**Robotic finger with a soft, lifelike skin: bench rig**

**Who needs it**
- We test skin-like covers for makers of prostheses and care robots, and we build our own rigs.
- Staff need a finger that bends inside its skin, so clients can watch the skin stretch, fold and recover.

**Finger**
- Length from root to tip: 60 to 80 mm. No thicker than 20 mm above its lowest 10 mm.
- Three joints that bend one way. The tip turns by at least 110° from upright to curled.
- One control sets any curl in between. A curl may be held for minutes.
- Carries 2 g on the tip, and gives a short push of 0.35 N.
- The skin has no seam, and staff can renew it by hand on the rig.

**Rig**
- At most 120 × 180 mm, 130 mm high and 250 g, without bench bolts and supply cable.
- Bolts to a laboratory breadboard with M6 holes on a 25 mm grid.
- Supply: USB-C charger, 5 V, at most 5 W.

**Use and safety**
- Indoors, at room temperature. The finger is misted with water, which must drain off the rig and stay away from the electrics.
- Controls at least 25 mm from the moving finger.
- A stop that cuts the motor's supply.

**Volume and cost**
- 20 a year.
- Aim: €200 a rig for parts and work, and €1,000 for all tooling.

**Maker**
- Our workshop turns, mills, welds, bends sheet, cuts by laser, prints in several plastics, casts rubber and assembles circuit boards. Local suppliers offer castings, injection moulding, springs, plating and sheet metal.

**Design reasoning**

## What has to bend, and against what

The finger gets pivots 9 mm above its root, then 20 and 19 mm further on, and a tip link of 18 mm. With skin it stands 68 mm high. The skeleton is 10.5 mm round, which leaves 2 to 3 mm of skin on most of its length.

The skin is the main load. Round J2 it is about 15.8 mm deep and 15.2 mm wide outside, with a bore of 10.8 mm. Its second moment is π/4 × (7.6 × 7.9³ − 5.4⁴) ≈ 2,280 mm⁴. At 0.1 MPa, over 16 mm of free length, that is 14 N mm per radian. J1 is about as stiff and bends 55°, so its skin asks for about 13 N mm.

The push adds 0.35 N × 48 mm = 17 N mm at J1. The curled finger's weight, with 2 g on the tip, is only about 3 N mm.

## Where the motor goes, and other choices

| Choice | Option | Result |
|---|---|---|
| Drive | Motors in the links | Only about 12 mm is free between two hinges, and electrics would sit in a wet sleeve. Rejected |
| | **One servo outside, with wires** | No electrics in the finger; one control bends all joints |
| Servo's place | Upright, under the finger | Plate and feet 8 + servo and horn 47 + flange and wire bend 5.5 + finger 68 ≈ 129 mm high, with 1 mm left for clearance. Rejected |
| | **Upright, behind the stand** | 116 mm high |
| Return | Skin alone | Its force vanishes near upright, so J1 would sag about 3°. Rejected |
| | **Skin and a second wire** | The wire takes out the sag |
| Skin | Shore A 10, 0.25 MPa | 2.5 × 0.052 = 0.13 N m at the servo, over its rated 0.12. Rejected |
| | **Shore 00-30, 0.1 MPa** | 0.052 N m |
| Plate, 5 mm | Aluminium | 63 cm³ × 2.7 = 171 g, which takes the rig over 250 g. Rejected |
| | **Acrylic** | 75 g |

## One wire for three joints

The bending wire runs 3.4 mm from the pivots on the palm side. Its mouths lie 4.6 mm above and below each pivot, so its lever grows to 5.2 mm at J1's full curl. The skin's stiffness shares the bend: about 55°, 42° and 31°.

The servo is a standard hobby type: 0.12 N m rated, 0.35 N m stalled. At full curl its horn pulls on a 13.7 mm arm, so the rated torque gives 8.8 N. About a third is lost to friction in the guides, which leaves 6 N.

| Joint | Skin, N mm | Skin and push, N mm | Available at rated torque, N mm |
|---|---|---|---|
| J1 | 13 | 30 | 31 |
| J2 | 10 | 22 | 31 |
| J3 | 7 | 13 | 28 |

These are estimates for the full curl, without the line's friction inside the finger. J1 has no real margin there: if friction takes 40%, the rated torque leaves only 0.3 N for the push. Near upright the wire's lever at J1 is only 3.5 mm and the horn's arm about 20 mm, so the same push asks for up to 0.17 N m. The push is therefore for seconds only. Holding the curl takes 3.8 N × 13.7 mm = 0.052 N m.

The horn swings 64° and takes in 21.5 mm of wire: 9 mm of slack, 9.8 mm for the curl and 2.7 mm of stretch. Without a current limiter, a stalled servo pulls 0.35 N m / 13.7 mm = 25.5 N at the horn and 17 N at the finger. On a lever of at most 5.7 mm that is 0.1 N m, the load for every hinge and stop.

Both wires are 0.3 mm nylon line. They turn round saddles and eyelets of 4 mm radius, or 13 line diameters. Each ends in an open pocket of the tip link, in a crimp sleeve with a knot behind it.

## Hinges under a skin

A 4.6 mm tongue sits in a 5 mm slot between two cheeks. The pivot is a bought coiled spring pin, ISO 8750, 1 × 10. It yields to its drilled hole, so it doesn't split the resin. Each cheek holds 2.5 mm of it. The tongue's hole is 1.2 mm, which clears the pin even if it opens to 1.15 mm.

The cheeks meet the next link's shoulder at 0° and 60°. The palm side is cut back at 45°, so the skin has a pocket to fold into. The rims where the hinge's cuts break out of the round body are rounded to 0.2 mm.

## A skin that comes off

Skin moulded round the skeleton couldn't be renewed by hand, and hinges and wires would lie in the mould. So it is a separate sleeve. It is 0.3 mm smaller in radius than the long links and keys into a groove on each. Over the hinges it stands 0.15 mm clear, so that a long band bends and not just the gap.

At the root, eight holes of 2.3 mm button over 4 mm heads, a stretch of 74%.

## Bench, water and hands

The bench holes lie on 75 × 125 mm. A 100 mm pattern with 10 mm edges would use the whole 120 mm width. The curled tip hangs about 42 mm out from the finger's axis, over a 30 × 68 mm window, so its drips fall through the plate.

The controller lies across the front. On the curl's side it would stand under the drips. It holds a dial, a stop switch, a button that stores the two limits, and a 1.1 A resettable fuse. It lets the servo go after 5 s over 0.5 A, or 0.3 s over 0.75 A. Until then a stalled servo would take 1 A × 5 V = 5 W by itself, so its supply must get a current limiter, trimmed on each board to 0.86 A. The circuit has none yet.

The servo's lead leaves through a notch in its mount, runs round the mount and along the plate's edge, and passes a clip that is meant to keep tugs off the plug.

## Making twenty a year

At this volume the tooling aim rules out injection moulds for the small parts. The only moulding tool is the skin's.

| Pieces | Material | Process | What it asks of the shape |
|---|---|---|---|
| Base, first, middle and tip link | Resin | Resin printing, pivots drilled | Printed upright; channels drain |
| Skin | Platinum silicone | One shot in two halves, with a pin plate and a loose core | Room under the side strands filled, so the mould draws |
| Stand | Clear resin | Resin printing | Printed upright |
| Servo mount, lead clip, tray, cover | Resin | Resin printing | In the mount, wide pilots for tapping screws, as the resin is brittle |
| Plate | Acrylic | Laser cut, drilled, tapped | Flat; 5 mm of thread |
| Board | FR4 | Etched and assembled | Outline fits the tray |

Servo, horn, pins, crimp sleeves, line, screws, feet, switch and dial are bought.

## Assembly and service

1. Screw stand, mount, clip and controller to the plate.
2. Slide the servo in from the left, screw it down and plug it in.
3. Pin the links together, thread the wires from the tip and roll the skin on.
4. Feed the wires through the stand, seat the finger and drive its screw from below.
5. Fit the horn, tie the wires and store the limits.

Skin and wires can be renewed with the finger in place. To remove the finger itself, the rig must come off the bench.

## Check against the brief

| Target | Verdict |
|---|---|
| Finger 60–80 mm, at most 20 mm thick | Met: 68 mm; about 17 mm across the lumps of the middle knuckle |
| Three joints; tip turns 110° | 128° estimated; to be tested, since the skin shares out the bend |
| One control, any curl | One dial; its program is to be tested |
| Curl held for minutes | 0.052 of 0.12 N m estimated; to be tested |
| 2 g; 0.35 N push | To be tested; near upright the push exceeds the servo's rated torque. Between 0.45 A at 0.12 N m and 1 A at 0.35 N m, its 0.17 N m takes about 0.57 A, which the controller allows for 5 s |
| Seamless skin, renewed by hand | One piece without a joint: met, though the mould's parting leaves a fine line. Renewal: to be tested |
| 120 × 180 × 130 mm | Met: about 104 × 158 × 116 mm, with the horn's sweep and the line's loose end |
| 250 g | Met by estimate: 175 to 200 g; to be weighed |
| M6 on 25 mm grid | Met: 75 × 125 mm |
| 5 V, 5 W | Met for the free curl, at 1.6 W. Missed at a stall, at 5.1 W until the controller trips: the servo takes 1 A × 5 V = 5 W, and the chip, lamp and dial about 0.02 A × 5 V = 0.1 W. The current limiter, which must be added before release, is to pass at most 0.9 A, which makes 4.6 W in all. It must let 0.82 A through, as the 0.75 A trip scatters by 9%; whether the servo still starts cleanly is to be tested |
| Water | Missed in part: drips from the curled tip fall through the window to the bench, but water that runs down the upright finger stays on the stand and the plate. Splash to be tested: neither the cover's openings nor the servo are sealed. The stand must shed its water into a gutter round its foot that empties through the window, and the servo and those openings need splash guards that clear the horn and the taut wires, at the cost of some grams. To be worked out are the gutter's fall past the stand's screw ears, and the guards' shape: the horn's arm passes 6 mm over the servo's case, and the wires cross the gap in front of it. The model below has neither gutter nor guards yet, and can't be released until it has them all |
| Controls 25 mm away | Met: 28 mm at the nearest, the set button |
| Stop | Met: the switch cuts the servo's supply |
| 20 a year, €200 and €1,000 | Not costed: parts, workshop hours and the skin's mould must be priced before release. Served by one hobby servo, printed parts and a single moulding tool |

Weak spots:
- The skin's stiffness is assumed, not measured. This stays open: it must be measured on a cast sample, and the servo's load worked out again from it.
- The pins have 0.05 to 0.15 mm of play.
- The second wire is slack in mid-travel, so only the skin opens the finger there.
- With no brake, the curl can be lost when power goes.

design.py (build123d, millimetres) builds the pieces and their assembly, and ends with product, the parts list, where each made piece names the folder of its shop programs. Its other words: bodies: what moves as one, the first standing still; joins: how the copies of a body hold; joints: a tree, each at 0 in the pose drawn; stops: copies that meet at the end of a range; couples: gears, screws, belts and cables; cables: drawn only; order: each copy with the way it comes from, and how far; show: about six seconds of the product at work; slings: cloth or cord fast to two bodies; in_place: wound, tied or threaded where it sits; limbs: a latch, tab or flap that bends as part of its piece; yearly: how many are made in a year; spec: the ratings, loads, sizes and flows of such a product; drives: what moves each axis; tools: tool points with their payload. Part 1 of 2:

FILE: design.py
"""Robotic finger with living skin: three hinged links in a seamless sleeve, curled by two wires from one servo."""

import functools
import math

from build123d import *


# Skeleton. Each link lies along its own z, with the palm side toward +x and its first pivot at the origin.
BONE_D = 10.5
J1_HEIGHT, FIRST_LENGTH, MIDDLE_LENGTH, TIP_LENGTH = 9, 20, 19, 18
POSE = (3, 13, 4)  # bend of J1, J2 and J3 as the finger stands
FULL_BEND = 60  # from the stop on the back to the stop on the palm side
SHOULDER, SLOT_FLOOR = 3, 3.8  # from the pivot
TONGUE_W, TONGUE_R = 4.6, 3.4
HINGE_GAP, HINGE_LEAD_IN, HINGE_RIM_R = 0.2, 0.3, 0.2
# Each pivot is a coiled spring pin ISO 8750, 1.05 to 1.15 across when free. It yields to a drilled hole, so the resin isn't split. It goes in flush, and the skin shuts it in.
PIN_D, PIN_GRIP, PIN_BORE, PIN_LENGTH, PIN_CHAMFER = 1, 0.01, 0.6, 10, 0.1  # as fitted, its coils drawn as one wall
# Between the cheeks it opens again toward its free size. The tongue's hole clears the largest free pin by 0.05, and the smallest by 0.15.
PIN_OPEN_D, TONGUE_HOLE_D, PIN_LEAD_IN = 1.15, 1.2, 0.15  # the pin is drawn at its most open
PIN_FLAT_D = 3.6  # for the ram and the anvil
# On the palm side the shoulder and the slot's floor fall away at 45 degrees. At the stop they leave a pocket 2.7 to 3.7 mm wide for the skin's fold.
STOP_X, FLOOR_BEVEL_X = 2.8, 4.2
CHANNEL_D, CHANNEL_X = 1, 3.4  # wire channels on the back and the palm side
CHANNEL_FLARE, FLARE_DEPTH, FLARE_R = 0.4, 1.5, 3  # their mouths are trumpets
MOUTH_Z = 4.6  # from a pivot to the bending wire's mouths
TRACK_W, TRACK_R = 0.8, 3  # the stretching wire rolls over each tongue in this track
GROOVE_W, GROOVE_DEPTH = 1.8, 0.5  # round the middle of a link; the skin keys into it
PAD_START, PAD_LEAN = 6, 0.8  # the pad shrinks toward the nail
NAIL_START, NAIL_X = 8, -4
NAIL_W, NAIL_L, NAIL_DEPTH, NAIL_RIM = 5, 7.5, 0.3, 0.5  # the nail is sunk into its flat
POCKET_W, POCKET_H = 2.4, 3  # each wire ends in a pocket of the tip link, which is open once the skin is rolled off
POCKETS = [(CHANNEL_X, 7), (-CHANNEL_X, 4.3)]

# Base flange and anchors
FLANGE_D, FLANGE_T = 24, 1.5
ANCHORS, ANCHOR_CIRCLE, ANCHOR_H = 8, 19.5, 5
STEM_D, HEAD_D, HEAD_T, HEAD_EDGE = 2.3, 4, 1.2, 0.2
FLANGE_PEG = (-8, 0)  # clocks the finger in its seat
STUB_PILOT_D, STUB_PILOT_DEPTH, SEAT_HOLE_D = 1.9, 8, 2.6  # one tapping screw of 2.2 holds it from below

# It is one seamless sleeve, moulded on a loose core, rolled onto the skeleton and buttoned over the anchors.
# Rows from the flange up: x and z on the back, x and z on the palm side, half width, fullness of the back.
SKIN = [
    (-7.2, 0, 7.2, 0, 7.2, 2),
    (-7.1, 4, 7.2, 4, 7.1, 2),
    (-6.8, 4.9, 7.2, 4.9, 6.9, 2),
    (-7.2, 5.8, 7.2, 5.8, 7.2, 2),  # rim above the anchors
    (-7.1, 9, 6.9, 8.8, 7.1, 2),
    (-7.1, 11.5, 6.5, 10.4, 7.1, 2),  # crease of J1
    (-7.1, 13.4, 6.7, 12.2, 7.3, 2),
    (-7.0, 15, 7.6, 13.8, 7.5, 2),
    (-6.9, 17.5, 8.1, 16.2, 7.6, 2),
    (-6.7, 20, 8.3, 19.1, 7.6, 2),
    (-6.3, 22.3, 8.1, 21.7, 7.5, 2),
    (-5.9, 24.9, 7.8, 24.4, 7.3, 2),  # waist under J2
    (-6.5, 25.9, 7.9, 25.4, 7.4, 2),
    (-6.9, 27.3, 8.4, 26.4, 7.5, 2),
    (-6.7, 29.2, 9.0, 27.8, 7.6, 2),
    (-6.2, 31.2, 9.5, 29.4, 7.7, 2),  # fold under the middle knuckle; it fades toward the palm side
    (-6.0, 32.4, 9.9, 30.8, 7.9, 2.7),
    (-5.7, 34.2, 10.3, 32.6, 8.0, 3.1),  # the knuckle swells to a lump on both sides of the back
    (-4.8, 37.3, 11.0, 35.4, 7.9, 2.4),
    (-3.5, 40.4, 11.6, 38.2, 7.7, 2),
    (-2.1, 43.2, 11.7, 40.6, 7.5, 2),
    (-1.0, 45.4, 11.7, 42.6, 7.3, 2),  # waist under J3
    (-0.6, 47.6, 12.0, 44.2, 7.2, 2),
    (0.0, 49.7, 12.3, 45.1, 7.2, 2),
    (0.6, 51.3, 12.7, 45.8, 7.1, 2),
    (0.4, 52.2, 13.1, 46.4, 7.3, 2.3),  # ridge over J3
    (1.2, 53.1, 13.6, 47.0, 7.2, 2),
    (1.6, 54.4, 14.5, 48.3, 7.4, 2.1),
    (2.1, 55.9, 15.3, 50.5, 7.6, 2.2),
    (2.7, 57.5, 16.0, 53.4, 7.6, 2.3),
    (3.3, 59.3, 16.2, 56.4, 7.3, 2.4),  # pad
    (3.8, 61.2, 15.9, 59.5, 6.7, 2.5),
    (4.2, 63.0, 14.8, 62.1, 5.8, 2.5),
    (4.5, 64.6, 13.1, 64.2, 4.8, 2.5),
    (5.4, 66.2, 10.8, 66.1, 3.4, 2.3),
    (6.0, 67.3, 8.8, 67.2, 1.9, 2),
    (6.5, 67.9, 7.3, 67.8, 0.6, 2),
]
SKIN_STEP, SKIN_SPANS = 0.6, 9  # between sections, and round half of each
# The sleeve grips each link and stands clear of each hinge. It is a spring of 12 to 14 N mm a radian there; the curled finger and its load weigh on J1 with 3 N mm.
SKIN_GRIP, FREE_GAP, FREE_TAPER = 0.3, 0.15, 0.6
FREE_BAND = (10, 15, 8)  # the longer the band, the softer that joint
FOOT_D, FOOT_RIM, FOOT_H = 23.6, 0.8, 2.4  # the skin spreads over the flange and round every stem
WEB_W = 1.6  # a web runs to each stem, under its head
BUMP_X, BUMP_Z, BUMP_R = -5.9, 11.5, 2  # on the back of J1
DIMPLE_R, DIMPLE_DEPTH = 2.5, 0.25  # over each end of a pivot
WRAP_D, WRAP_ANCHORS = (3.9, 3.2, 3.8), (-45, 0, 45)  # on the palm side it sweeps up the stems from the foot, and swells under the heads
SWELL_AT, SWELL_D, SWELL_H = 5.4, (8.4, 3.6), 8  # it fills the room under the side strands, so that the mould can draw
# Strands to those anchors, alike on both sides: bearing, radius, height and thickness at the finger, midway and at the anchor.
STRANDS = [
    ((0, 5, 8, 3.2), (0, 7, 5.3, 2.8), (0, 9.6, 3.5, 2.4)),
    ((33, 5.2, 10.2, 2.6), (38, 7.1, 6.8, 1.7), (44, 9.3, 3.4, 2.2)),
    ((82, 5.4, 9.8, 2.6), (71, 7.3, 5.4, 2), (47, 9.6, 2, 1.9)),
]
FOLD = ((172, 6.4, 11.2, 1.8), (148, 6.7, 9.8, 1.5), (120, 6.2, 8, 1.2))  # likewise, from the bump down across J1
HOLLOW = ((62, 7.6, 9, 0.8), (55, 7.7, 6.8, 2), (50, 9, 4.6, 1.6))  # likewise, the eye between the two side strands

# Stand
STAND_W, STAND_TOP_T, POST_W, WINDOW_H, STAND_EDGE = 35, 4, 4.5, 10, 0.4
STAND_H, STAND_FLOOR_T, REAR_WALL_T = 40, 3, 4.5
SEAT_D, SEAT_LEAD_IN = 24.4, 0.3
PEG_SLOT_W, PEG_SLOT_L = 3.2, 4  # the seat centres the flange, so its peg stands in a slot that points at the axis
# Each wire turns round a grooved saddle under the seat and leaves by a trumpet in the rear wall, both of 13 wire diameters' radius.
GUIDE_R, GUIDE_HOLE_D, SADDLE_W, SADDLE_ARC, TRUMPET_ARC = 4, 1.2, 2.4, 120, 60
BEND_EYELET, STRETCH_EYELET = 8.5, -7.5  # placed so that the taut wires clear the servo
DRIVER_HOLE_D = 6  # through the plate and the stand's floor, to the finger's screw
STAND_SCREWS, STAND_PEGS = [(0, -22), (0, 22)], [(-15, -15), (15, 15)]

# Standard hobby servo, 40 x 20 x 36, lug holes on 48 x 10, spline of 25 teeth. Heights are from the lugs' underside.
SERVO_X, SERVO_Y, SERVO_DROP = 8.5, 46, 3  # its shaft from the finger's axis, its lugs below the stand's top
SERVO_L, SERVO_W, SERVO_CORNER, SERVO_EDGE, SHAFT_OFFSET = 40, 20, 2, 1, 10
SERVO_BOTTOM, SERVO_TOP, SERVO_SEAMS, SEAM = -28, 8, (-23, -3), 0.3
MOTOR_END_L, MOTOR_END_STEP = 9, 2
LUG_SPAN, LUG_W, LUG_T, LUG_HOLE_D, LUG_MOUTH, LUG_PATTERN = 54, 19, 2.3, 4.3, 2.6, (10, 48)
LUG_ROOT_T, LUG_ROOT_TOP, LUG_RIB_W = 1, 5.4, 1.6
BOSS_D, BOSS_TOP, BOSS_CHAMFER = 14.5, 11.5, 1.5
JOURNAL_D, JOURNAL_DEPTH, JOURNAL_PLAY = 7, 7, 0.06
SPLINE_D, SPLINE_ROOT_D, SPLINE_TEETH, SPLINE_TOP, SPLINE_PLAY = 5.9, 5.4, 25, 15.2, 0.04
SPLINE_TAP_D, SPLINE_TAP_DEPTH = 3, 8
GROMMET_W, GROMMET_L, GROMMET_H, GROMMET_Z = 7, 6, 4.4, -24.5  # low on the shaft end
CASE_SCREW_D, CASE_SCREW_PATTERN = 3, (14, 34)

# Horn. Heights are from the underside of its neck.
HORN_ANGLE, HORN_BACK, HORN_SWING, HORN_GAP = -25, 3, 64, 0.3  # turned back, it pulls the finger upright
HORN_L, ARM_ROOT_W, ARM_TIP_W, ARM_Z, ARM_T = 75, 10, 5, 2.5, 3
NECK_D, HUB_D, HUB_TOP_D, HUB_TOP, HUB_RIB_L, HUB_RIB_TOP = 11, 15, 11, 7.4, 13, 8
HORN_RECESS_D, HORN_RECESS_Z, HORN_SCREW_HOLE = 7.8, 4.9, 3.2
HORN_HOLE_D, HORN_HOLES = 1.5, (18, 21, 24, 27, 30, 33)

# Wires
WIRE_D, TAIL_L = 0.3, 12
KNOT_TURNS, KNOT_D = 3, 3 * WIRE_D
CRIMP_D, CRIMP_L = 2, 1.5  # a sleeve on the wire's end bears on the pocket's floor, with a knot behind it
BEND_TIE, STRETCH_TIE = (30, 2), (-33, 0.2)  # the hole along the horn, and the knot's height over the arm's underside
# The horn's swing takes in 21.5 mm of the bending wire: 9 mm that hang in an arch at rest, 9.8 mm for the curl, and 2.7 mm that the line stretches.
# That wire sets the curl against the skin's spring, both ways. The stretching wire hangs slack meanwhile, and draws the finger upright at the end.
# Against the skin and the friction of the bends (0.25) the horn pulls 3.8 N at the full curl, on an arm of 13.7 mm: 0.052 N m, of the servo's rated 0.12.
# A skin a quarter stiffer, with a friction of 0.3, asks 0.08 N m. The rated torque leaves 0.3 N for the fingertip, and 0.7 N are there for 5 s.
CURL = (55, 42, 31)  # what J1, J2 and J3 bend over the horn's swing, as the skin shares it

# Servo mount
PIER_T, PIER_GAP, MOUNT_WALL_T, MOUNT_WALL_H, GROMMET_GAP = 7.5, 0.3, 3, 7, 0.6
PILOT_D, PILOT_DEPTH = 2.5, 12  # for tapping screws of 2.9; wide, for the resin is brittle
MOUNT_SCREWS, MOUNT_PEGS = [(x, y) for x in (-14, 14) for y in (-15, 15)], [(0, -24), (0, 24)]

# Common plate and what is screwed to it
PLATE_W, PLATE_L, PLATE_T, PLATE_CORNER, PLATE_X, PLATE_Y = 95, 158, 5, 10, 20.5, 11
DRIP_AT, DRIP_WINDOW, DRIP_CORNER = (43, 12), (30, 68), 5  # under the curl; water that the finger sheds falls through it
BENCH_PATTERN, BENCH_Y, BENCH_HOLE_D = (75, 125), 5, 6.6  # four M6 bolts hold the rig on a laboratory breadboard with a 25 mm grid
RUBBER_FOOT_D, RUBBER_FOOT_H = 16, 3  # a ring under each bolt
EAR_W, EAR_T, PEG_D, PEG_H, PEG_LEAD_IN, PEG_HOLE_D = 8, 3, 2.8, 2.5, 0.5, 3
FIXING_D, FIXING_HOLE_D = 2.5, 2.9
CLIP_X, CLIP_Y, CLIP_H, CLIP_SCREW_X, CLIP_LEAD_Z, CLIP_SLOT_W = 63, 54, 9, -7, 5.5, 1  # the slot grips the servo's lead and relieves its plug

# Controller. It lies across the front of the plate, so that the hand on its dial, button and switch stays clear of the finger's curl and of the horn
BOX_Y, BOX_TURN = -46, -90  # the supply plugs in at the front, the servo on the right
BOX_H, BOX_WALL, BOX_GAP, BOX_EDGE = 14.4, 1.8, 0.4, 0.8
BOX_JOINT, BOX_LIP, BOX_LIP_T, BOX_LIP_PLAY = 5.8, 1.2, 0.8, 0.2
BOARD_W, BOARD_L, BOARD_T, BOARD_CORNER, BOARD_Z, BOARD_HOLE_D = 28, 58, 1.6, 2, 4.2, 2.7
BOARD_HOLES = [(x, y) for x in (-10.5, 10.5) for y in (-25.5, 25.5)]
PILLAR_D, BOX_SCREW_SEAT, BOX_SCREW_WELL, WELL_WALL = 5.6, 11, 5, 1
USB_Y, USB_Z, USB_WINDOW = -13, 1.6, (13.4, 7.4)  # USB-C plug, 12.35 x 6.5 over its grip
SWITCH_Y, SWITCH_BODY, SWITCH_PITCH, SWITCH_PIN, SWITCH_HOLE_D = -23, (12.7, 6.7, 6.4), 4.7, (1.2, 0.6), 1.6
SWITCH_KNOB, SWITCH_TRAVEL, SWITCH_WELL = (3.8, 3.8, 7), 2, 2
HEADER_Y, HEADER_PITCH, HEADER_PIN, HEADER_HOLE_D, HEADER_SETBACK, HEADER_REACH = 20, 2.54, 0.64, 1, 1.5, 6  # servo plug, 3 pins at 2.54
PLUG_W, PLUG_L, PLUG_KEY, PLUG_GRIP = 7.8, 14, 0.7, 0.02
TAIL_UNDER_BOARD = 1.2
DIAL_AT, DIAL_BODY, DIAL_SWING = (4.5, 4.5), (12, 9.7, 5.5), 280  # 9 mm potentiometer PTV09A; it commands the curl
DIAL_MIDDLE = 90 - BOX_TURN  # at half its swing it points away from the operator
DIAL_COLLAR_D, DIAL_COLLAR_TOP, DIAL_SHAFT_D, DIAL_TOP, DIAL_TEETH = 6.8, 6.8, 6, 15, 18
DIAL_JOURNAL_D, DIAL_SLOT_W, DIAL_SLOT_DEPTH = 4, 1, 2
DIAL_PINS, DIAL_PIN, DIAL_PIN_HOLE_D = [(-7, y) for y in (-2.5, 0, 2.5)], (0.3, 0.8), 1
DIAL_LUGS, DIAL_LUG, DIAL_LUG_HOLE_D = [(0, y) for y in (-4.4, 4.4)], (1.8, 0.8), 2.2
TICKS, TICK_CIRCLE, TICK_L, TICK_W, TICK_DEPTH = 5, 11.6, 2, 0.6, 0.3
LAMP_AT, SET_AT, PEEP_HOLE_D = (-9, -14), (-8.5, 3.5), 2.5  # the lamp, and the button that stores the limits, which a pen reaches
LEAD_D, LEAD_BEND_R, LEAD_GAP = 1.2, 6, 5

# Places
PLATE_TOP = RUBBER_FOOT_H + PLATE_T
STAND_TOP = PLATE_TOP + STAND_H
LUG_LEVEL = STAND_TOP - SERVO_DROP
MOUNT_H = LUG_LEVEL - PLATE_TOP
CASE_Y = SERVO_L / 2 - SHAFT_OFFSET
J1 = Pos(0, 0, J1_HEIGHT) * Rot(0, POSE[0], 0)
J2 = J1 * Pos(0, 0, FIRST_LENGTH) * Rot(0, POSE[1], 0)
J3 = J2 * Pos(0, 0, MIDDLE_LENGTH) * Rot(0, POSE[2], 0)
FINGER = Pos(0, 0, STAND_TOP)
SERVO = Pos(SERVO_X, SERVO_Y, LUG_LEVEL)
OUTPUT = SERVO * Rot(0, 0, HORN_ANGLE)
HORN = OUTPUT * Pos(0, 0, BOSS_TOP + HORN_GAP)
MOUNT = Pos(SERVO_X, SERVO_Y + CASE_Y, PLATE_TOP)
CLIP = Pos(CLIP_X, CLIP_Y, PLATE_TOP)
BOX = Pos(PLATE_X, BOX_Y, PLATE_TOP) * Rot(0, 0, BOX_TURN)
BOARD_TOP = BOX * Pos(0, 0, BOARD_Z + BOARD_T)
PLUG_Y = HEADER_Y + HEADER_SETBACK + HEADER_PITCH
PLUG = BOARD_TOP * Pos(0, PLUG_Y, HEADER_PITCH / 2)
BOX_SCREWS = [tuple((BOX * Pos(hole)).position)[:2] for hole in BOARD_HOLES]
PLATE_TAPS = [*STAND_SCREWS, (CLIP_X + CLIP_SCREW_X, CLIP_Y), *((SERVO_X + x, SERVO_Y + CASE_Y + y) for x, y in MOUNT_SCREWS), *BOX_SCREWS]
PLATE_PEG_HOLES = [*STAND_PEGS, (CLIP_X, CLIP_Y), *((SERVO_X + x, SERVO_Y + CASE_Y + y) for x, y in MOUNT_PEGS)]
BENCH_HOLES = [(PLATE_X + x * BENCH_PATTERN[0] / 2, BENCH_Y + y * BENCH_PATTERN[1] / 2) for x in (-1, 1) for y in (-1, 1)]
GUIDES = [(CHANNEL_X, BEND_EYELET), (-CHANNEL_X, STRETCH_EYELET)]
LUG_HOLES = [(x * LUG_PATTERN[0] / 2, y * LUG_PATTERN[1] / 2) for x in (-1, 1) for y in (-1, 1)]

UP = (Align.CENTER, Align.CENTER, Align.MIN)
DOWN = (Align.CENTER, Align.CENTER, Align.MAX)
ALONG_Y = (90, 0, 0)


# ---------------------------------------------------------------- skeleton


def knuckle_outline(radius, first, last):
    """A link's end from the side: square on the back, round under the pivot, slanted on the palm side."""
    with BuildSketch(Plane.XZ) as outline:
        with BuildLine():
            nose = CenterArc((0, 0), radius, first - 90, last - first)
            back = PolarLine(nose @ 0, BONE_D, first + 180)
            slant = PolarLine(nose @ 1, BONE_D, last)
            Polyline(slant @ 1, ((back @ 1).X, (slant @ 1).Y), back @ 1)
        make_face()
    return outline.sketch


def channel_mouth():
    """The flare of a wire channel that runs up from the origin."""
    with BuildPart() as mouth:
        with BuildSketch(Plane.XZ):
            with BuildLine():
                flare = RadiusArc((CHANNEL_D / 2 + CHANNEL_FLARE, 0), (CHANNEL_D / 2, FLARE_DEPTH), FLARE_R)
                Polyline(flare @ 1, (0, FLARE_DEPTH), (0, 0), flare @ 0)
            make_face()
        revolve(axis=Axis.Z)
    return mouth.part


def pin_hole(d, width):
    """A hole across a link of that width, with a lead-in at both ends."""
    flare = d / 2 + PIN_LEAD_IN + HINGE_GAP
    with BuildPart() as hole:
        with BuildSketch():
            Polygon((0, 0), (d / 2, 0), (d / 2, width / 2 - PIN_LEAD_IN), (flare, width / 2 + HINGE_GAP), (0, width / 2 + HINGE_GAP), align=None)
            mirror(about=Plane.XZ)
        revolve(axis=Axis.Y)
    return hole.part


def palm_relief(x, z):
    """What is cut from a link's lower end beyond x, rising at 45 degrees from z: room for the skin's fold, and the bending wire's mouth."""
    reach = BONE_D / 2 + HINGE_GAP
    with BuildPart() as relief:
        with BuildSketch(Plane.XZ):
            Polygon((x, z), (x, -reach), (reach, -reach), (reach, z + reach - x), align=None)
        extrude(amount=reach, both=True)
        with BuildSketch(Plane.XY.offset(MOUTH_Z)):
            with Locations((CHANNEL_X + BONE_D / 8, 0)):
                SlotCenterToCenter(BONE_D / 4, CHANNEL_D + 2 * CHANNEL_FLARE)
        extrude(amount=-BONE_D)
        with Locations((CHANNEL_X, 0, MOUTH_Z)):
            add(channel_mouth())
    return relief.part


@functools.cache
def cheek_cut():
    """What is cut from a link's lower end to leave two cheeks. They meet the next shoulder at both ends of the range."""
    slot = TONGUE_W + 2 * HINGE_GAP
    back_rake, palm_rake = (math.degrees(math.atan(HINGE_GAP / x)) for x in (math.sqrt(BONE_D**2 - slot**2) / 2, STOP_X))
    outline = knuckle_outline(SHOULDER - HINGE_GAP, back_rake, FULL_BEND - palm_rake)
    with BuildPart() as cut:
        with Locations((0, 0, SLOT_FLOOR)):
            Box(BONE_D + 2, BONE_D + 2, BONE_D, align=DOWN)
        extrude(outline, amount=BONE_D, both=True, mode=Mode.SUBTRACT)
        with Locations((0, 0, SLOT_FLOOR)):
            Box(BONE_D + 2, slot, BONE_D, align=DOWN)
            with Locations((-CHANNEL_X, 0)):
                add(channel_mouth())
        add(palm_relief(FLOOR_BEVEL_X, SLOT_FLOOR))
    return cut.part


@functools.cache
def pin_seat():
    """The tight hole through both cheeks, between two flats as far apart as the pin is long."""
    with BuildPart() as seat:
        add(pin_hole(PIN_D, PIN_LENGTH))
        with Locations(*[Plane(origin=(0, side * PIN_LENGTH / 2, 0), z_dir=(0, side, 0)) for side in (-1, 1)]):
            Cylinder(PIN_FLAT_D / 2, BONE_D / 2, align=UP)
    return seat.part


@functools.cache
def tongue_cut():
    """What is cut from a link's lower end to leave a tongue, slit on the palm side for the bending wire and grooved for the stretching wire."""
    outline = knuckle_outline(TONGUE_R, 0, FULL_BEND)
    with BuildPart() as tongue:
        extrude(outline, amount=TONGUE_W / 2, both=True)
        chamfer([e for f in tongue.faces().filter_by(Axis.Y) for e in f.edges()], HINGE_LEAD_IN)
    with BuildPart() as cut:
        with Locations((0, 0, SHOULDER)):
            Box(BONE_D + 2, BONE_D + 2, BONE_D, align=DOWN)
        add(tongue.part, mode=Mode.SUBTRACT)
        add(palm_relief(STOP_X, SHOULDER))
        with BuildSketch(Plane.XZ):
            Rectangle(2 * CHANNEL_X, BONE_D / 2, align=(Align.CENTER, Align.MAX))
            Circle(TRACK_R, mode=Mode.SUBTRACT)
        extrude(amount=TRACK_W / 2, both=True)
        add(pin_hole(TONGUE_HOLE_D, TONGUE_W))
    return cut.part


def far_end(length):
    return Pos(0, 0, length) * Rot(180, 0, 0)


def hinge_rims(link, pivots):
    """The edges where a hinge's cuts break out of the round body. They are rounded, so that they don't cut the skin."""

    def is_rim(edge):
        points = [edge @ t for t in (0, 0.3, 0.7, 1)]
        on_body = all(math.isclose(math.hypot(p.X, p.Y), BONE_D / 2, abs_tol=1e-3) for p in points)
        at_hinge = any(all(abs(p.Z - z) < PAD_START - 0.1 for p in points) for z in pivots)
        return on_body and at_hinge and any(abs(p.Y) > 1e-4 for p in points)

    return link.edges().filter_by(is_rim)


def bone(length, overhang):
    """The round body of a link, grooved at its middle."""
    r, middle = BONE_D / 2, length / 2
    with BuildPart() as body:
        with BuildSketch(Plane.XZ):
            Polygon(
                (0, -overhang), (r, -overhang), (r, middle - GROOVE_W / 2), (r - GROOVE_DEPTH, middle - GROOVE_W / 2 + GROOVE_DEPTH),
                (r - GROOVE_DEPTH, middle + GROOVE_W / 2 - GROOVE_DEPTH), (r, middle + GROOVE_W / 2), (r, length + overhang), (0, length + overhang), align=None,
            )
        revolve(axis=Axis.Z)
    return body.part


@functools.cache
def tip_bone(overhang):
    """The body of the tip link: a round neck, a pad that curves over to the back, and a flat for the nail."""
    with BuildPart() as body:
        for angle in range(0, 91, 12):
            r = BONE_D / 2 * math.cos(math.radians(angle))
            with BuildSketch(Plane.XY.offset(PAD_START + (TIP_LENGTH - PAD_START) * math.sin(math.radians(angle)))):
                with Locations((-PAD_LEAN * (BONE_D / 2 - r), 0)):
                    Circle(r)
        loft()
        with Locations((0, 0, PAD_START)):
            Cylinder(BONE_D / 2, PAD_START + overhang, align=DOWN)
        with BuildSketch(Plane.XZ):
            Polygon((-BONE_D, NAIL_START - BONE_D - NAIL_X), (NAIL_X, NAIL_START), (NAIL_X, TIP_LENGTH + 1), (-BONE_D, TIP_LENGTH + 1), align=None)
        extrude(amount=BONE_D, both=True, mode=Mode.SUBTRACT)
    return body.part


def channels(start, end):
    with BuildPart() as pair:
        with Locations((-CHANNEL_X, 0, start), (CHANNEL_X, 0, start)):
            Cylinder(CHANNEL_D / 2, end - start, align=UP)
    return pair.part


def pegs(places):
    with BuildPart() as locators:
        with Locations(*places):
            Cylinder(PEG_D / 2, PEG_H, align=DOWN)
        chamfer(locators.edges().group_by(Axis.Z)[0], PEG_LEAD_IN)
    return locators.part


def base_bone(height):
    """Flange, peg, headed anchors and stub."""
    with BuildPart() as body:
        Cylinder(FLANGE_D / 2, FLANGE_T, align=DOWN)
        chamfer(body.edges().group_by(Axis.Z)[0], SEAT_LEAD_IN)
        with PolarLocations(ANCHOR_CIRCLE / 2, ANCHORS):
            Cylinder(STEM_D / 2, ANCHOR_H, align=UP)
            with Locations((0, 0, ANCHOR_H)):
                Cylinder(HEAD_D / 2, HEAD_T, align=DOWN)
        chamfer(body.edges().group_by(Axis.Z)[-1], HEAD_EDGE)
        Cylinder(BONE_D / 2, height, align=UP)
        add(pegs([(*FLANGE_PEG, -FLANGE_T)]))
    return body.part


def make_base():
    with BuildPart() as base:
        add(base_bone(J1_HEIGHT + SLOT_FLOOR))
        add(far_end(J1_HEIGHT) * tongue_cut(), mode=Mode.SUBTRACT)
        add(channels(-FLANGE_T, J1_HEIGHT + SLOT_FLOOR), mode=Mode.SUBTRACT)
        with Locations((-CHANNEL_X, 0, -FLANGE_T), (CHANNEL_X, 0, -FLANGE_T)):
            add(channel_mouth(), mode=Mode.SUBTRACT)
        with Locations(Plane(origin=(0, 0, -FLANGE_T), z_dir=(0, 0, -1))):
            CounterSinkHole(STUB_PILOT_D / 2, STUB_PILOT_D / 2 + SEAT_LEAD_IN, STUB_PILOT_DEPTH, 90)
        fillet(hinge_rims(base, [J1_HEIGHT]), HINGE_RIM_R)
    return base.part


def make_first_link():
    with BuildPart() as link:
        add(bone(FIRST_LENGTH, SLOT_FLOOR))
        add(cheek_cut(), mode=Mode.SUBTRACT)
        add(far_end(FIRST_LENGTH) * tongue_cut(), mode=Mode.SUBTRACT)
        add(channels(0, FIRST_LENGTH + SLOT_FLOOR), mode=Mode.SUBTRACT)
        fillet(hinge_rims(link, [0, FIRST_LENGTH]), HINGE_RIM_R)
        add(pin_seat(), mode=Mode.SUBTRACT)
    return link.part


def make_middle_link():
    with BuildPart() as link:
        add(bone(MIDDLE_LENGTH, SLOT_FLOOR))
        add(cheek_cut(), mode=Mode.SUBTRACT)
        add(far_end(MIDDLE_LENGTH) * cheek_cut(), mode=Mode.SUBTRACT)
        add(channels(0, MIDDLE_LENGTH), mode=Mode.SUBTRACT)
        fillet(hinge_rims(link, [0, MIDDLE_LENGTH]), HINGE_RIM_R)
        with Locations((0, 0, 0), (0, 0, MIDDLE_LENGTH)):
            add(pin_seat(), mode=Mode.SUBTRACT)
    return link.part


def make_tip_link():
    with BuildPart() as link:
        add(tip_bone(SLOT_FLOOR))
        add(tongue_cut(), mode=Mode.SUBTRACT)
        fillet(hinge_rims(link, [0]), HINGE_RIM_R)
        for x, z in POCKETS:
            with Locations((x, 0, z)):
                Cylinder(CHANNEL_D / 2, z + SLOT_FLOOR, align=DOWN, mode=Mode.SUBTRACT)
            with BuildSketch(Plane.XY.offset(z)):
                with Locations((1.5 * x, 0)):
                    SlotCenterToCenter(CHANNEL_X, POCKET_W)
            extrude(amount=POCKET_H, mode=Mode.SUBTRACT)
        with BuildSketch(Plane.YZ.offset(NAIL_X)):
            with Locations((0, NAIL_START + NAIL_RIM)):
                Ellipse(NAIL_W / 2, NAIL_L)
                Rectangle(NAIL_W, NAIL_L, align=(Align.CENTER, Align.MIN), mode=Mode.INTERSECT)
        extrude(amount=NAIL_DEPTH, mode=Mode.SUBTRACT)
    return link.part


def make_pivot_pin():
    """Squeezed in both cheeks, and open between them."""
    tight, cheek = (PIN_D + PIN_GRIP) / 2, (PIN_LENGTH - TONGUE_W) / 2 - HINGE_GAP
    half = [(PIN_BORE / 2, 0), (tight - PIN_CHAMFER, 0), (tight, PIN_CHAMFER), (tight, cheek), (PIN_OPEN_D / 2, cheek + PIN_D)]
    with BuildPart() as pin:
        with BuildSketch(Plane.XZ):
            Polygon(*half, *[(r, PIN_LENGTH - z) for r, z in reversed(half)], align=None)
        revolve(axis=Axis.Z)
    return pin.part


# ---------------------------------------------------------------- skin


def even_rows(rows, step):
    """Rows at even steps, on smooth curves through the given ones that never overshoot them."""
    gaps = [(math.dist(a[:2], b[:2]) + math.dist(a[2:4], b[2:4])) / 2 for a, b in zip(rows, rows[1:])]
    rates = [[(v - u) / gap for u, v in zip(a, b)] for a, b, gap in zip(rows, rows[1:], gaps)]
    slopes = [rates[0], *([2 * p * q / (p + q) if p * q > 0 else 0 for p, q in zip(a, b)] for a, b in zip(rates, rates[1:])), rates[-1]]
    count, out = round(sum(gaps) / step), []
    for i in range(count + 1):
        s, k = i * sum(gaps) / count, 0
        while k < len(gaps) - 1 and s > gaps[k]:
            s, k = s - gaps[k], k + 1
        t, gap = s / gaps[k], gaps[k]
        out.append([
            (1 + 2 * t) * (1 - t) ** 2 * a + t * t * (3 - 2 * t) * b + t * (1 - t) * gap * ((1 - t) * p - t * q)
            for a, b, p, q in zip(rows[k], rows[k + 1], slopes[k], slopes[k + 1])
        ])
    return out


def skin_section(back_x, back_z, palm_x, palm_z, half_width, fullness):
    """An oval from the back to the palm side; its back half is the flatter."""
    back, palm, across = Vector(back_x, 0, back_z), Vector(palm_x, 0, palm_z), Vector(0, half_width, 0)
    middle, turn, halves = (back + palm) / 2, math.pi / SKIN_SPANS, []
    for crown, side, n in ((back - middle, across, fullness), (palm - middle, -across, 2)):
        rays = [(math.sin(k * turn), math.cos(k * turn)) for k in range(SKIN_SPANS + 1)]
        points = [middle + (crown * s + side * c) / (abs(s) ** n + abs(c) ** n) ** (1 / n) for s, c in rays]
        halves.append(Edge.make_spline(points, [crown * turn, -crown * turn], parameters=list(range(SKIN_SPANS + 1)), scale=False))
    return Face(Wire(halves))


def strand(stations, side):
    points = [Vector(r, 0, z).rotate(Axis.Z, side * bearing) for bearing, r, z, _ in stations]
    ways = [points[1] - points[0], points[2] - points[0], points[2] - points[1]]
    with BuildPart() as cord:
        for point, way, station in zip(points, ways, stations):
            with BuildSketch(Plane(origin=point, z_dir=way, x_dir=way.cross(Vector(0, 0, side)))):
                Circle(station[3] / 2)
        loft()
    return cord.part


def stem_wrap():
    """The waisted collar of skin round an anchor's stem."""
    top = ANCHOR_H - HEAD_T
    with BuildPart() as collar:
        with BuildSketch(Plane.XZ):
            with BuildLine():
                waist = ThreePointArc(*[(d / 2, z) for d, z in zip(WRAP_D, (FOOT_RIM, (FOOT_RIM + top) / 2, top))])
                Polyline(waist @ 1, (0, top), (0, 0), (WRAP_D[0] / 2, 0), waist @ 0)
            make_face()
        revolve(axis=Axis.Z)
    return collar.part


@functools.cache
def skin_outside():
    """The finger as one solid, out to the surface of its skin; the anchors' heads lie outside it."""
    wrap = stem_wrap()
    with BuildPart() as finger:
        loft([skin_section(*row) for row in even_rows(SKIN, SKIN_STEP)])
        for joint in (J1, J2, J3):
            for point, normal in finger.part.find_intersection_points(Axis(joint.position, (0, 1, 0))):
                with Locations(point + normal * (DIMPLE_R - DIMPLE_DEPTH)):
                    Sphere(DIMPLE_R, mode=Mode.SUBTRACT)
        with Locations((BUMP_X, 0, BUMP_Z)):
            Sphere(BUMP_R)
        with BuildSketch(Plane.XZ):
            with BuildLine():
                rim = Polyline((BONE_D / 2 + 1, FOOT_H), (0, FOOT_H), (0, 0), (FOOT_D / 2, 0), (FOOT_D / 2, FOOT_RIM))
                TangentArc(rim @ 1, rim @ 0, tangent=(-1, 0))
            make_face()
        revolve(axis=Axis.Z)
        with PolarLocations(ANCHOR_CIRCLE / 2, ANCHORS):
            Box((ANCHOR_CIRCLE - BONE_D) / 2, WEB_W, ANCHOR_H - HEAD_T, align=(Align.MAX, Align.CENTER, Align.MIN))
        with PolarLocations(ANCHOR_CIRCLE / 2, len(WRAP_ANCHORS), WRAP_ANCHORS[0], WRAP_ANCHORS[-1] - WRAP_ANCHORS[0], endpoint=True):
            add(wrap)
        with Locations(*[Vector(SWELL_AT, 0).rotate(Axis.Z, bearing) for bearing in WRAP_ANCHORS if bearing]):
            Cone(SWELL_D[0] / 2, SWELL_D[1] / 2, SWELL_H, align=UP)
        for stations in (*STRANDS, FOLD):
            for side in (-1, 1) if stations[0][0] else (1,):
                add(strand(stations, side))
        for side in (-1, 1):
            add(strand(HOLLOW, side), mode=Mode.SUBTRACT)
        with Locations((0, 0, ANCHOR_H - HEAD_T)), PolarLocations(ANCHOR_CIRCLE / 2, ANCHORS):
            Cylinder(HEAD_D / 2, ANCHOR_H, align=UP, mode=Mode.SUBTRACT)
    return finger.part


@functools.cache
def skin_core():
    """The room inside the sleeve: tight on each link, with a neck in its groove, and a wider band over each hinge."""
    grip, free = BONE_D / 2 - SKIN_GRIP, BONE_D / 2 + FREE_GAP
    stations = [(Location(), grip)]
    for joint, bend, band, link in zip((J1, J2, J3), POSE, FREE_BAND, (FIRST_LENGTH, MIDDLE_LENGTH, None)):
        below = joint * Rot(0, -bend, 0)
        stations += [(below * Pos(0, 0, -band / 2 - FREE_TAPER), grip), (below * Pos(0, 0, -band / 2), free), (joint * Rot(0, -bend / 2, 0), free), (joint * Pos(0, 0, band / 2), free)]
        if link:
            neck = [(-GROOVE_W / 2, grip), (GROOVE_DEPTH - GROOVE_W / 2, grip - GROOVE_DEPTH), (GROOVE_W / 2 - GROOVE_DEPTH, grip - GROOVE_DEPTH), (GROOVE_W / 2, grip)]
            stations += [(joint * Pos(0, 0, band / 2 + FREE_TAPER), grip), *((joint * Pos(0, 0, link / 2 + z), r) for z, r in neck)]
    stations.append((J3 * Pos(0, 0, FREE_BAND[-1] / 2 + FREE_TAPER), grip))
    with BuildPart() as core:
        for place, r in stations:
            with BuildSketch(Plane(place)):
                Circle(r)
        loft(ruled=True)
        add(J3 * tip_bone(-SHOULDER))
    return core.part


def button_holes():
    with BuildPart() as stems:
        with PolarLocations(ANCHOR_CIRCLE / 2, ANCHORS):
            Cylinder(STEM_D / 2, ANCHOR_H - HEAD_T, align=UP)
    return stems.part


def make_skin():
    with BuildPart() as skin:
        add(skin_outside())
        add(skin_core(), mode=Mode.SUBTRACT)
        add(button_holes(), mode=Mode.SUBTRACT)
    return skin.part


# ---------------------------------------------------------------- stand and mount


def guide(x, eyelet):
    """Where a wire leaves the flange, measured from the stand's top, with x toward its eyelet; and how far it is to the eyelet's throat."""
    run = Vector(eyelet - x, STAND_W / 2 - REAR_WALL_T / 2)
    return Pos(x, 0, -FLANGE_T) * Rot(0, 0, math.degrees(math.atan2(run.Y, run.X))), run.length - GUIDE_R * math.tan(math.radians(TRUMPET_ARC / 4))


@functools.cache
def saddle():
    """The saddle, and the groove that leads a wire down from the origin and round it toward +x."""
    path_r = GUIDE_R + (GUIDE_HOLE_D - WIRE_D) / 2
    with BuildPart() as rib:
        with Locations((GUIDE_R, 0)):
            Cylinder(path_r, SADDLE_W, rotation=ALONG_Y)
        split(bisect_by=Plane.XY.offset(FLANGE_T - STAND_TOP_T), keep=Keep.BOTTOM)
    with BuildPart() as groove:
        with BuildSketch():
            with Locations((GUIDE_R - path_r, 0)):
                Circle(GUIDE_HOLE_D / 2)
        revolve(axis=Axis((GUIDE_R, 0, 0), (0, -1, 0)), revolution_arc=SADDLE_ARC)
    return rib.part, groove.part


@functools.cache
def trumpet():
    """An eyelet along x with its throat at the origin; it flares both ways, far out and a little in."""
    with BuildPart() as eyelet:
        with BuildSketch():
            with BuildLine():
                flare = CenterArc((0, GUIDE_R + GUIDE_HOLE_D / 2), GUIDE_R, -90 - TRUMPET_ARC / 2, 1.5 * TRUMPET_ARC)
                inner, outer = flare @ 0, flare @ 1
                Polyline(outer, (REAR_WALL_T, outer.Y), (REAR_WALL_T, 0), (inner.X, 0), inner)
            make_face()
        revolve(axis=Axis.X)
    return eyelet.part


def make_stand():
    window = STAND_W - 2 * POST_W
    ceiling = STAND_H - STAND_TOP_T
    floor = ceiling - WINDOW_H
    cellar = floor - STAND_FLOOR_T - EAR_T
    with BuildPart() as stand:
        Box(STAND_W, STAND_W, STAND_H, align=UP)
        fillet(stand.edges().filter_by(Axis.Z) + stand.edges().group_by(Axis.Z)[-1], STAND_EDGE)
        with Locations((0, 0, floor)):  # the upper storey is open to the front and both sides
            Box(STAND_W + 2, window, WINDOW_H, align=UP, mode=Mode.SUBTRACT)
            with Locations((0, -REAR_WALL_T)):
                Box(window, STAND_W, WINDOW_H, align=UP, mode=Mode.SUBTRACT)
        with Locations((0, 0, EAR_T)):  # lower storey
            Box(STAND_W + 2, window, cellar, align=UP, mode=Mode.SUBTRACT)
            Box(window, STAND_W + 2, cellar, align=UP, mode=Mode.SUBTRACT)
        with BuildSketch():
            SlotCenterToCenter(math.dist(*STAND_SCREWS), EAR_W, rotation=90)
            with Locations(*STAND_SCREWS):
                Circle(FIXING_HOLE_D / 2, mode=Mode.SUBTRACT)
        extrude(amount=EAR_T)
        Cylinder(window / 2, EAR_T, align=UP, mode=Mode.SUBTRACT)
        add(pegs(STAND_PEGS))
        with Locations((0, 0, STAND_H)):
            Hole(SEAT_D / 2, FLANGE_T)
        chamfer(stand.faces().sort_by(Axis.Z)[-1].inner_wires()[0].edges(), SEAT_LEAD_IN)
        with Locations((0, 0, STAND_H - FLANGE_T)):
            Hole(SEAT_HOLE_D / 2, STAND_TOP_T)
        with BuildSketch(Plane.XY.offset(STAND_H - FLANGE_T)):
            with Locations(FLANGE_PEG):
                SlotOverall(PEG_SLOT_L, PEG_SLOT_W)
        extrude(amount=-STAND_TOP_T, mode=Mode.SUBTRACT)
        chamfer(stand.edges(Select.LAST).group_by(Axis.Z)[-1], SEAT_LEAD_IN)
        with Locations((0, 0, floor)):
            Hole(DRIVER_HOLE_D / 2, STAND_FLOOR_T)
        rib, groove = saddle()
        for x, eyelet in GUIDES:
            place, throat = guide(x, eyelet)
            with Locations(Pos(0, 0, STAND_H) * place):
                add(rib)
                add(groove, mode=Mode.SUBTRACT)
                with Locations((throat, 0, (WIRE_D - GUIDE_HOLE_D) / 2 - GUIDE_R)):
                    add(trumpet(), mode=Mode.SUBTRACT)
    return stand.part


def make_servo_mount():
    inside = SERVO_L + 2 * PIER_GAP
    with BuildPart() as mount:
        with BuildSketch():
            RectangleRounded(SERVO_W, inside + 2 * PIER_T, SERVO_CORNER)
        extrude(amount=MOUNT_H)
        with BuildSketch(Plane.YZ):
            with Locations((0, MOUNT_WALL_H)):
                RectangleRounded(inside, 2 * MOUNT_H, SERVO_CORNER, align=(Align.CENTER, Align.MIN))
        extrude(amount=SERVO_W, both=True, mode=Mode.SUBTRACT)
        with Locations(*[(-SERVO_W / 2, side * inside / 2, MOUNT_WALL_H + SERVO_CORNER) for side in (-1, 1)]):  # lead-in: the servo slides in from the left
            Box(4 * PIER_GAP, 4 * PIER_GAP, MOUNT_H, rotation=(0, 0, 45), align=UP, mode=Mode.SUBTRACT)
        with BuildSketch():
            with Locations(*[(0, y) for x, y in MOUNT_SCREWS if x > 0]):
                SlotCenterToCenter(2 * MOUNT_SCREWS[-1][0], EAR_W)
            with Locations(*MOUNT_SCREWS):
                Circle(FIXING_HOLE_D / 2, mode=Mode.SUBTRACT)
        extrude(amount=EAR_T)
        with BuildSketch():
            RectangleRounded(SERVO_W - 2 * MOUNT_WALL_T, inside - 2 * SERVO_CORNER - 1, SERVO_CORNER)
        extrude(amount=MOUNT_WALL_H, mode=Mode.SUBTRACT)
        with BuildSketch(Plane.XZ):  # its grommet follows this notch in the pier at the shaft end
            with Locations((GROMMET_W / 2 + GROMMET_GAP, MOUNT_H + GROMMET_Z)):
                RectangleRounded(SERVO_W, GROMMET_H + 2 * GROMMET_GAP, SERVO_EDGE + GROMMET_GAP, align=(Align.MAX, Align.CENTER))
        extrude(amount=SERVO_L, mode=Mode.SUBTRACT)
        with Locations(*[(x, y, MOUNT_H) for x, y in LUG_HOLES]):
            CounterSinkHole(PILOT_D / 2, PILOT_D / 2 + SEAT_LEAD_IN, PILOT_DEPTH, 90)
        add(pegs(MOUNT_PEGS))
    return mount.part


def make_plate():
    with BuildPart() as plate:
        with BuildSketch():
            with Locations((PLATE_X, PLATE_Y)):
                RectangleRounded(PLATE_W, PLATE_L, PLATE_CORNER)
            with Locations(DRIP_AT):
                RectangleRounded(*DRIP_WINDOW, DRIP_CORNER, mode=Mode.SUBTRACT)
            with Locations(*PLATE_TAPS):
                Circle(FIXING_D / 2, mode=Mode.SUBTRACT)
            with Locations(*PLATE_PEG_HOLES):
                Circle(PEG_HOLE_D / 2, mode=Mode.SUBTRACT)
            with Locations(*BENCH_HOLES):
                Circle(BENCH_HOLE_D / 2, mode=Mode.SUBTRACT)
            Circle(DRIVER_HOLE_D / 2, mode=Mode.SUBTRACT)
        extrude(amount=PLATE_T)
    return plate.part


def make_lead_clip():
    with BuildPart() as clip:
        with BuildSketch():
            with Locations((CLIP_SCREW_X / 2, 0)):
                SlotCenterToCenter(-CLIP_SCREW_X, EAR_W)
            with Locations((CLIP_SCREW_X, 0)):
                Circle(FIXING_HOLE_D / 2, mode=Mode.SUBTRACT)
        extrude(amount=EAR_T)
        Cylinder(EAR_W / 2, CLIP_H, align=UP)
        with BuildSketch(Plane.XZ):
            with Locations((0, CLIP_LEAD_Z - 2 * LEAD_D)):
                Rectangle(CLIP_SLOT_W, CLIP_H, align=(Align.CENTER, Align.MIN))
        extrude(amount=EAR_W, both=True, mode=Mode.SUBTRACT)
        chamfer(clip.edges().group_by(Axis.Z)[-1], PEG_LEAD_IN)
        add(pegs([(0, 0)]))
    return clip.part


# ---------------------------------------------------------------- drive


def toothed_outline(tip_d, root_d, count):
    with BuildSketch() as teeth:
        Polygon(*[Vector((root_d if k % 2 else tip_d) / 2, 0).rotate(Axis.Z, 180 * k / count) for k in range(2 * count)], align=None)
    return teeth.sketch


def spline_outline(play=0):
    return toothed_outline(SPLINE_D + play, SPLINE_ROOT_D + play, SPLINE_TEETH)


def make_servo_case():
    rear = CASE_Y + SERVO_L / 2
    with BuildPart() as servo:
        with BuildSketch(Plane.XY.offset(SERVO_BOTTOM)):
            with Locations((0, CASE_Y)):
                RectangleRounded(SERVO_W, SERVO_L, SERVO_CORNER)
        extrude(amount=SERVO_TOP - SERVO_BOTTOM)
        chamfer(servo.edges().group_by(Axis.Z)[-1] + servo.edges().group_by(Axis.Z)[0], SERVO_EDGE)
        with BuildSketch(Plane.YZ):  # the gear cover is lower over the motor
            Polygon((rear - MOTOR_END_L, SERVO_TOP), (rear - MOTOR_END_L + MOTOR_END_STEP, SERVO_TOP - MOTOR_END_STEP), (rear, SERVO_TOP - MOTOR_END_STEP), (rear, SERVO_TOP), align=None)
        extrude(amount=SERVO_W, both=True, mode=Mode.SUBTRACT)
        for z in SERVO_SEAMS:
            with BuildSketch(Plane.XY.offset(z)):
                with Locations((0, CASE_Y)):
                    Rectangle(SERVO_W + 2, SERVO_L + 2)
                    RectangleRounded(SERVO_W - 2 * SEAM, SERVO_L - 2 * SEAM, SERVO_CORNER, mode=Mode.SUBTRACT)
            extrude(amount=SEAM, mode=Mode.SUBTRACT)
        with BuildSketch():
            with Locations((0, CASE_Y)):
                RectangleRounded(LUG_W, LUG_SPAN, SERVO_EDGE)
                for x, y in LUG_HOLES:
                    with Locations((x, y)):
                        Circle(LUG_HOLE_D / 2, mode=Mode.SUBTRACT)
                        Rectangle(LUG_MOUTH, LUG_HOLE_D, align=(Align.CENTER, Align.MIN if y > 0 else Align.MAX), mode=Mode.SUBTRACT)
        extrude(amount=LUG_T)
        with Locations((0, CASE_Y, LUG_T)):
            Box(LUG_W, SERVO_L + 2 * LUG_ROOT_T, LUG_ROOT_TOP - LUG_T, align=UP)
        with BuildSketch(Plane.YZ):
            with Locations((CASE_Y, LUG_T)):
                Polygon((-LUG_SPAN / 2, 0), (LUG_SPAN / 2, 0), (SERVO_L / 2, LUG_ROOT_TOP - LUG_T), (-SERVO_L / 2, LUG_ROOT_TOP - LUG_T), align=None)
        extrude(amount=LUG_RIB_W / 2, both=True)
        Cylinder(BOSS_D / 2, BOSS_TOP, align=UP)
        chamfer(servo.edges().group_by(Axis.Z)[-1], BOSS_CHAMFER)
        with Locations((0, 0, BOSS_TOP)):
            Hole(JOURNAL_D / 2, JOURNAL_DEPTH)
        with BuildSketch(Plane.XZ.offset(SHAFT_OFFSET - 1)):
            with Locations((0, GROMMET_Z)):
                RectangleRounded(GROMMET_W, GROMMET_H, SERVO_EDGE)
        extrude(amount=GROMMET_L + 1)
        with Locations(Plane(origin=(0, CASE_Y, SERVO_BOTTOM), z_dir=(0, 0, -1), x_dir=(1, 0, 0))):
            with GridLocations(*CASE_SCREW_PATTERN, 2, 2):
                Hole(CASE_SCREW_D / 2, SERVO_EDGE)
    return servo.part


def make_servo_output():
    teeth = spline_outline()
    with BuildPart() as output:
        with Locations((0, 0, BOSS_TOP)):
            Cylinder((JOURNAL_D - JOURNAL_PLAY) / 2, JOURNAL_DEPTH - HINGE_GAP, align=DOWN)
        with BuildSketch(Plane.XY.offset(BOSS_TOP)):
            add(teeth)
        extrude(amount=SPLINE_TOP - BOSS_TOP)
        with Locations((0, 0, SPLINE_TOP)):
            Hole(SPLINE_TAP_D / 2, SPLINE_TAP_DEPTH)
    return output.part

def make_horn():
    teeth = spline_outline(SPLINE_PLAY)
    tip, arm_top = HORN_L / 2 - ARM_TIP_W / 2, ARM_Z + ARM_T
    with BuildPart() as horn:
        with BuildSketch(Plane.XY.offset(ARM_Z)):
            Polygon((-tip, -ARM_TIP_W / 2), (0, -ARM_ROOT_W / 2), (tip, -ARM_TIP_W / 2), (tip, ARM_TIP_W / 2), (0, ARM_ROOT_W / 2), (-tip, ARM_TIP_W / 2), align=None)
            with Locations((-tip, 0), (tip, 0)):
                Circle(ARM_TIP_W / 2)
            Circle(HUB_D / 2)
            with Locations(*[(side * r, 0) for side in (-1, 1) for r in HORN_HOLES]):
                Circle(HORN_HOLE_D / 2, mode=Mode.SUBTRACT)
        extrude(amount=ARM_T)
        with BuildSketch(Plane.XY.offset(arm_top)):
            Circle(HUB_D / 2)
        with BuildSketch(Plane.XY.offset(HUB_TOP)):
            Circle(HUB_TOP_D / 2)
        loft()
        with BuildSketch(Plane.XZ):
            Polygon((-HUB_RIB_L, arm_top), (HUB_RIB_L, arm_top), (HUB_RIB_TOP, HUB_TOP), (-HUB_RIB_TOP, HUB_TOP), align=None)
        extrude(amount=ARM_TIP_W / 2, both=True)
        Cylinder(NECK_D / 2, ARM_Z, align=UP)
        extrude(teeth, amount=SPLINE_TOP - BOSS_TOP - HORN_GAP, mode=Mode.SUBTRACT)
        with Locations((0, 0, HUB_TOP)):
            CounterBoreHole(HORN_SCREW_HOLE / 2, HORN_RECESS_D / 2, HUB_TOP - HORN_RECESS_Z)
    return horn.part


def make_knot():
    """Turns of the line round itself; the wire runs along z."""
    with BuildPart() as knot:
        with Locations(*[(0, 0, WIRE_D * (0.5 + 0.9 * k)) for k in range(KNOT_TURNS)]):
            Torus((KNOT_D - WIRE_D) / 2, WIRE_D / 2)
    return knot.part


def make_crimp_sleeve():
    """As closed on the line."""
    with BuildPart() as sleeve:
        Cylinder(CRIMP_D / 2, CRIMP_L, align=UP)
        chamfer(sleeve.edges().filter_by(GeomType.CIRCLE), PIN_CHAMFER)
        Hole(WIRE_D / 2)
    return sleeve.part


# ---------------------------------------------------------------- controller


def make_board():
    with BuildPart() as board:
        with BuildSketch():
            RectangleRounded(BOARD_W, BOARD_L, BOARD_CORNER)
            with Locations(*BOARD_HOLES):
                Circle(BOARD_HOLE_D / 2, mode=Mode.SUBTRACT)
            with Locations((0, SWITCH_Y)), GridLocations(SWITCH_PITCH, 0, 3, 1):
                Circle(SWITCH_HOLE_D / 2, mode=Mode.SUBTRACT)
            with Locations((0, HEADER_Y)), GridLocations(HEADER_PITCH, 0, 3, 1):
                Circle(HEADER_HOLE_D / 2, mode=Mode.SUBTRACT)
            for places, d in ((DIAL_PINS, DIAL_PIN_HOLE_D), (DIAL_LUGS, DIAL_LUG_HOLE_D)):
                with Locations(DIAL_AT), Locations(*places):
                    Circle(d / 2, mode=Mode.SUBTRACT)
        extrude(amount=BOARD_T)
    return board.part


def box_outline(outset):
    """The board's outline, grown by outset."""
    with BuildSketch() as outline:
        RectangleRounded(BOARD_W + 2 * outset, BOARD_L + 2 * outset, BOARD_CORNER + outset)
    return outline.sketch


def plug_windows():
    """Ways through the walls for the USB-C plug and for the servo plug with its key."""
    top = BOARD_Z + BOARD_T
    with BuildPart() as windows:
        with BuildSketch(Plane.YZ.offset(BOARD_W / 2)):
            with Locations((USB_Y, top + USB_Z)):
                RectangleRounded(*USB_WINDOW, BOARD_CORNER)
        extrude(amount=2 * BOX_WALL)
        with Locations((0, BOARD_L / 2, top - BOX_GAP)):
            Box(PLUG_W + 2 * BOX_GAP, 2 * BOX_WALL, HEADER_PITCH + 2 * BOX_GAP, align=(Align.CENTER, Align.MIN, Align.MIN))
            with Locations((-HEADER_PITCH, 0)):
                Box(PLUG_KEY + 2 * BOX_GAP, 2 * BOX_WALL, HEADER_PITCH + PLUG_KEY + 2 * BOX_GAP, align=(Align.CENTER, Align.MIN, Align.MIN))
    return windows.part


def make_tray():
    outside, inside, lip = box_outline(BOX_GAP + BOX_WALL), box_outline(BOX_GAP), box_outline(BOX_GAP + BOX_LIP_T)
    with BuildPart() as tray:
        extrude(outside, amount=BOX_JOINT)
        extrude(lip, amount=BOX_JOINT + BOX_LIP)
        extrude(Pos(0, 0, BOX_WALL) * inside, amount=BOX_H, mode=Mode.SUBTRACT)
        with Locations(*BOARD_HOLES):
            Cylinder(PILLAR_D / 2, BOARD_Z, align=UP)
            Hole(FIXING_HOLE_D / 2)
        add(plug_windows(), mode=Mode.SUBTRACT)
    return tray.part


def make_cover():
    outside, inside, lip = box_outline(BOX_GAP + BOX_WALL), box_outline(BOX_GAP), box_outline(BOX_GAP + BOX_LIP_T + BOX_LIP_PLAY)
    with BuildPart() as cover:
        extrude(Pos(0, 0, BOX_JOINT + BOX_LIP_PLAY) * outside, amount=BOX_H - BOX_JOINT - BOX_LIP_PLAY)
        chamfer(cover.edges().group_by(Axis.Z)[-1], BOX_EDGE)
        extrude(inside, amount=BOX_H - BOX_WALL, mode=Mode.SUBTRACT)
        extrude(lip, amount=BOX_JOINT + BOX_LIP + BOX_LIP_PLAY, mode=Mode.SUBTRACT)
        with Locations(*[(x, y, BOARD_Z + BOARD_T) for x, y in BOARD_HOLES]):
            Cylinder(PILLAR_D / 2, BOX_H - BOARD_Z - BOARD_T, align=UP)
        with Locations(*[(x, y, BOX_SCREW_SEAT - WELL_WALL) for x, y in BOARD_HOLES]):
            Cylinder(BOX_SCREW_WELL / 2 + WELL_WALL, BOX_H - BOX_SCREW_SEAT + WELL_WALL, align=UP)
        with Locations(*[(x, y, BOX_H) for x, y in BOARD_HOLES]):
            CounterBoreHole(FIXING_HOLE_D / 2, BOX_SCREW_WELL / 2, BOX_H - BOX_SCREW_SEAT)
        with Locations((0, SWITCH_Y, BOX_H)):
            Box(SWITCH_KNOB[0] + 2 * SWITCH_TRAVEL + 2 * BOX_GAP, SWITCH_KNOB[1] + 2 * BOX_GAP, BOX_WALL, align=DOWN, mode=Mode.SUBTRACT)
        with Locations((*LAMP_AT, BOX_H), (*SET_AT, BOX_H)):
            Hole(PEEP_HOLE_D / 2, BOX_WALL)
        with Locations((*DIAL_AT, BOX_H)):
            Hole(DIAL_COLLAR_D / 2 + BOX_GAP, BOX_WALL)
            with PolarLocations(TICK_CIRCLE / 2, TICKS, DIAL_MIDDLE - DIAL_SWING / 2, DIAL_SWING, endpoint=True):
                Box(TICK_L, TICK_W, TICK_DEPTH, align=DOWN, mode=Mode.SUBTRACT)
        add(plug_windows(), mode=Mode.SUBTRACT)
    return cover.part


def make_switch():
    with BuildPart() as switch:
        Box(*SWITCH_BODY, align=UP)
        with GridLocations(SWITCH_PITCH, 0, 3, 1):
            Box(*SWITCH_PIN, BOARD_T + TAIL_UNDER_BOARD, align=DOWN)
        with Locations((0, 0, SWITCH_BODY[2])):
            Box(SWITCH_KNOB[0] + 2 * SWITCH_TRAVEL, SWITCH_KNOB[1] + HINGE_GAP, SWITCH_WELL, align=DOWN, mode=Mode.SUBTRACT)
    return switch.part


def make_switch_knob():
    with BuildPart() as knob:
        Box(*SWITCH_KNOB, align=UP)
        chamfer(knob.edges().group_by(Axis.Z)[-1], BOX_GAP)
    return knob.part


def make_dial_body():
    with BuildPart() as dial:
        Box(*DIAL_BODY, align=UP)
        Cylinder(DIAL_COLLAR_D / 2, DIAL_COLLAR_TOP, align=UP)
        with Locations((0, 0, DIAL_COLLAR_TOP)):
            Hole(DIAL_JOURNAL_D / 2, DIAL_BODY[2])
        with Locations(*DIAL_LUGS):
            Box(*DIAL_LUG, BOARD_T + TAIL_UNDER_BOARD, align=DOWN)
        with Locations((0, 0, DIAL_BODY[2] / 2)), Locations(*DIAL_PINS):
            Box(*DIAL_PIN, DIAL_BODY[2] / 2 + BOARD_T + TAIL_UNDER_BOARD, align=DOWN)
            Box(DIAL_BODY[0] / 4, DIAL_PIN[1], DIAL_PIN[0], align=(Align.MIN, Align.CENTER, Align.MAX))
    return dial.part


def make_dial_shaft():
    """Knurled, with a slot that points along x."""
    teeth = toothed_outline(DIAL_SHAFT_D, SPLINE_ROOT_D, DIAL_TEETH)
    with BuildPart() as shaft:
        extrude(teeth, amount=DIAL_TOP - DIAL_COLLAR_TOP)
        Cylinder((DIAL_JOURNAL_D - JOURNAL_PLAY) / 2, DIAL_BODY[2] - HINGE_GAP, align=DOWN)
        with Locations((0, 0, DIAL_TOP - DIAL_COLLAR_TOP)):
            Box(DIAL_SHAFT_D, DIAL_SLOT_W, DIAL_SLOT_DEPTH, align=(Align.MIN, Align.CENTER, Align.MAX), mode=Mode.SUBTRACT)
    return shaft.part
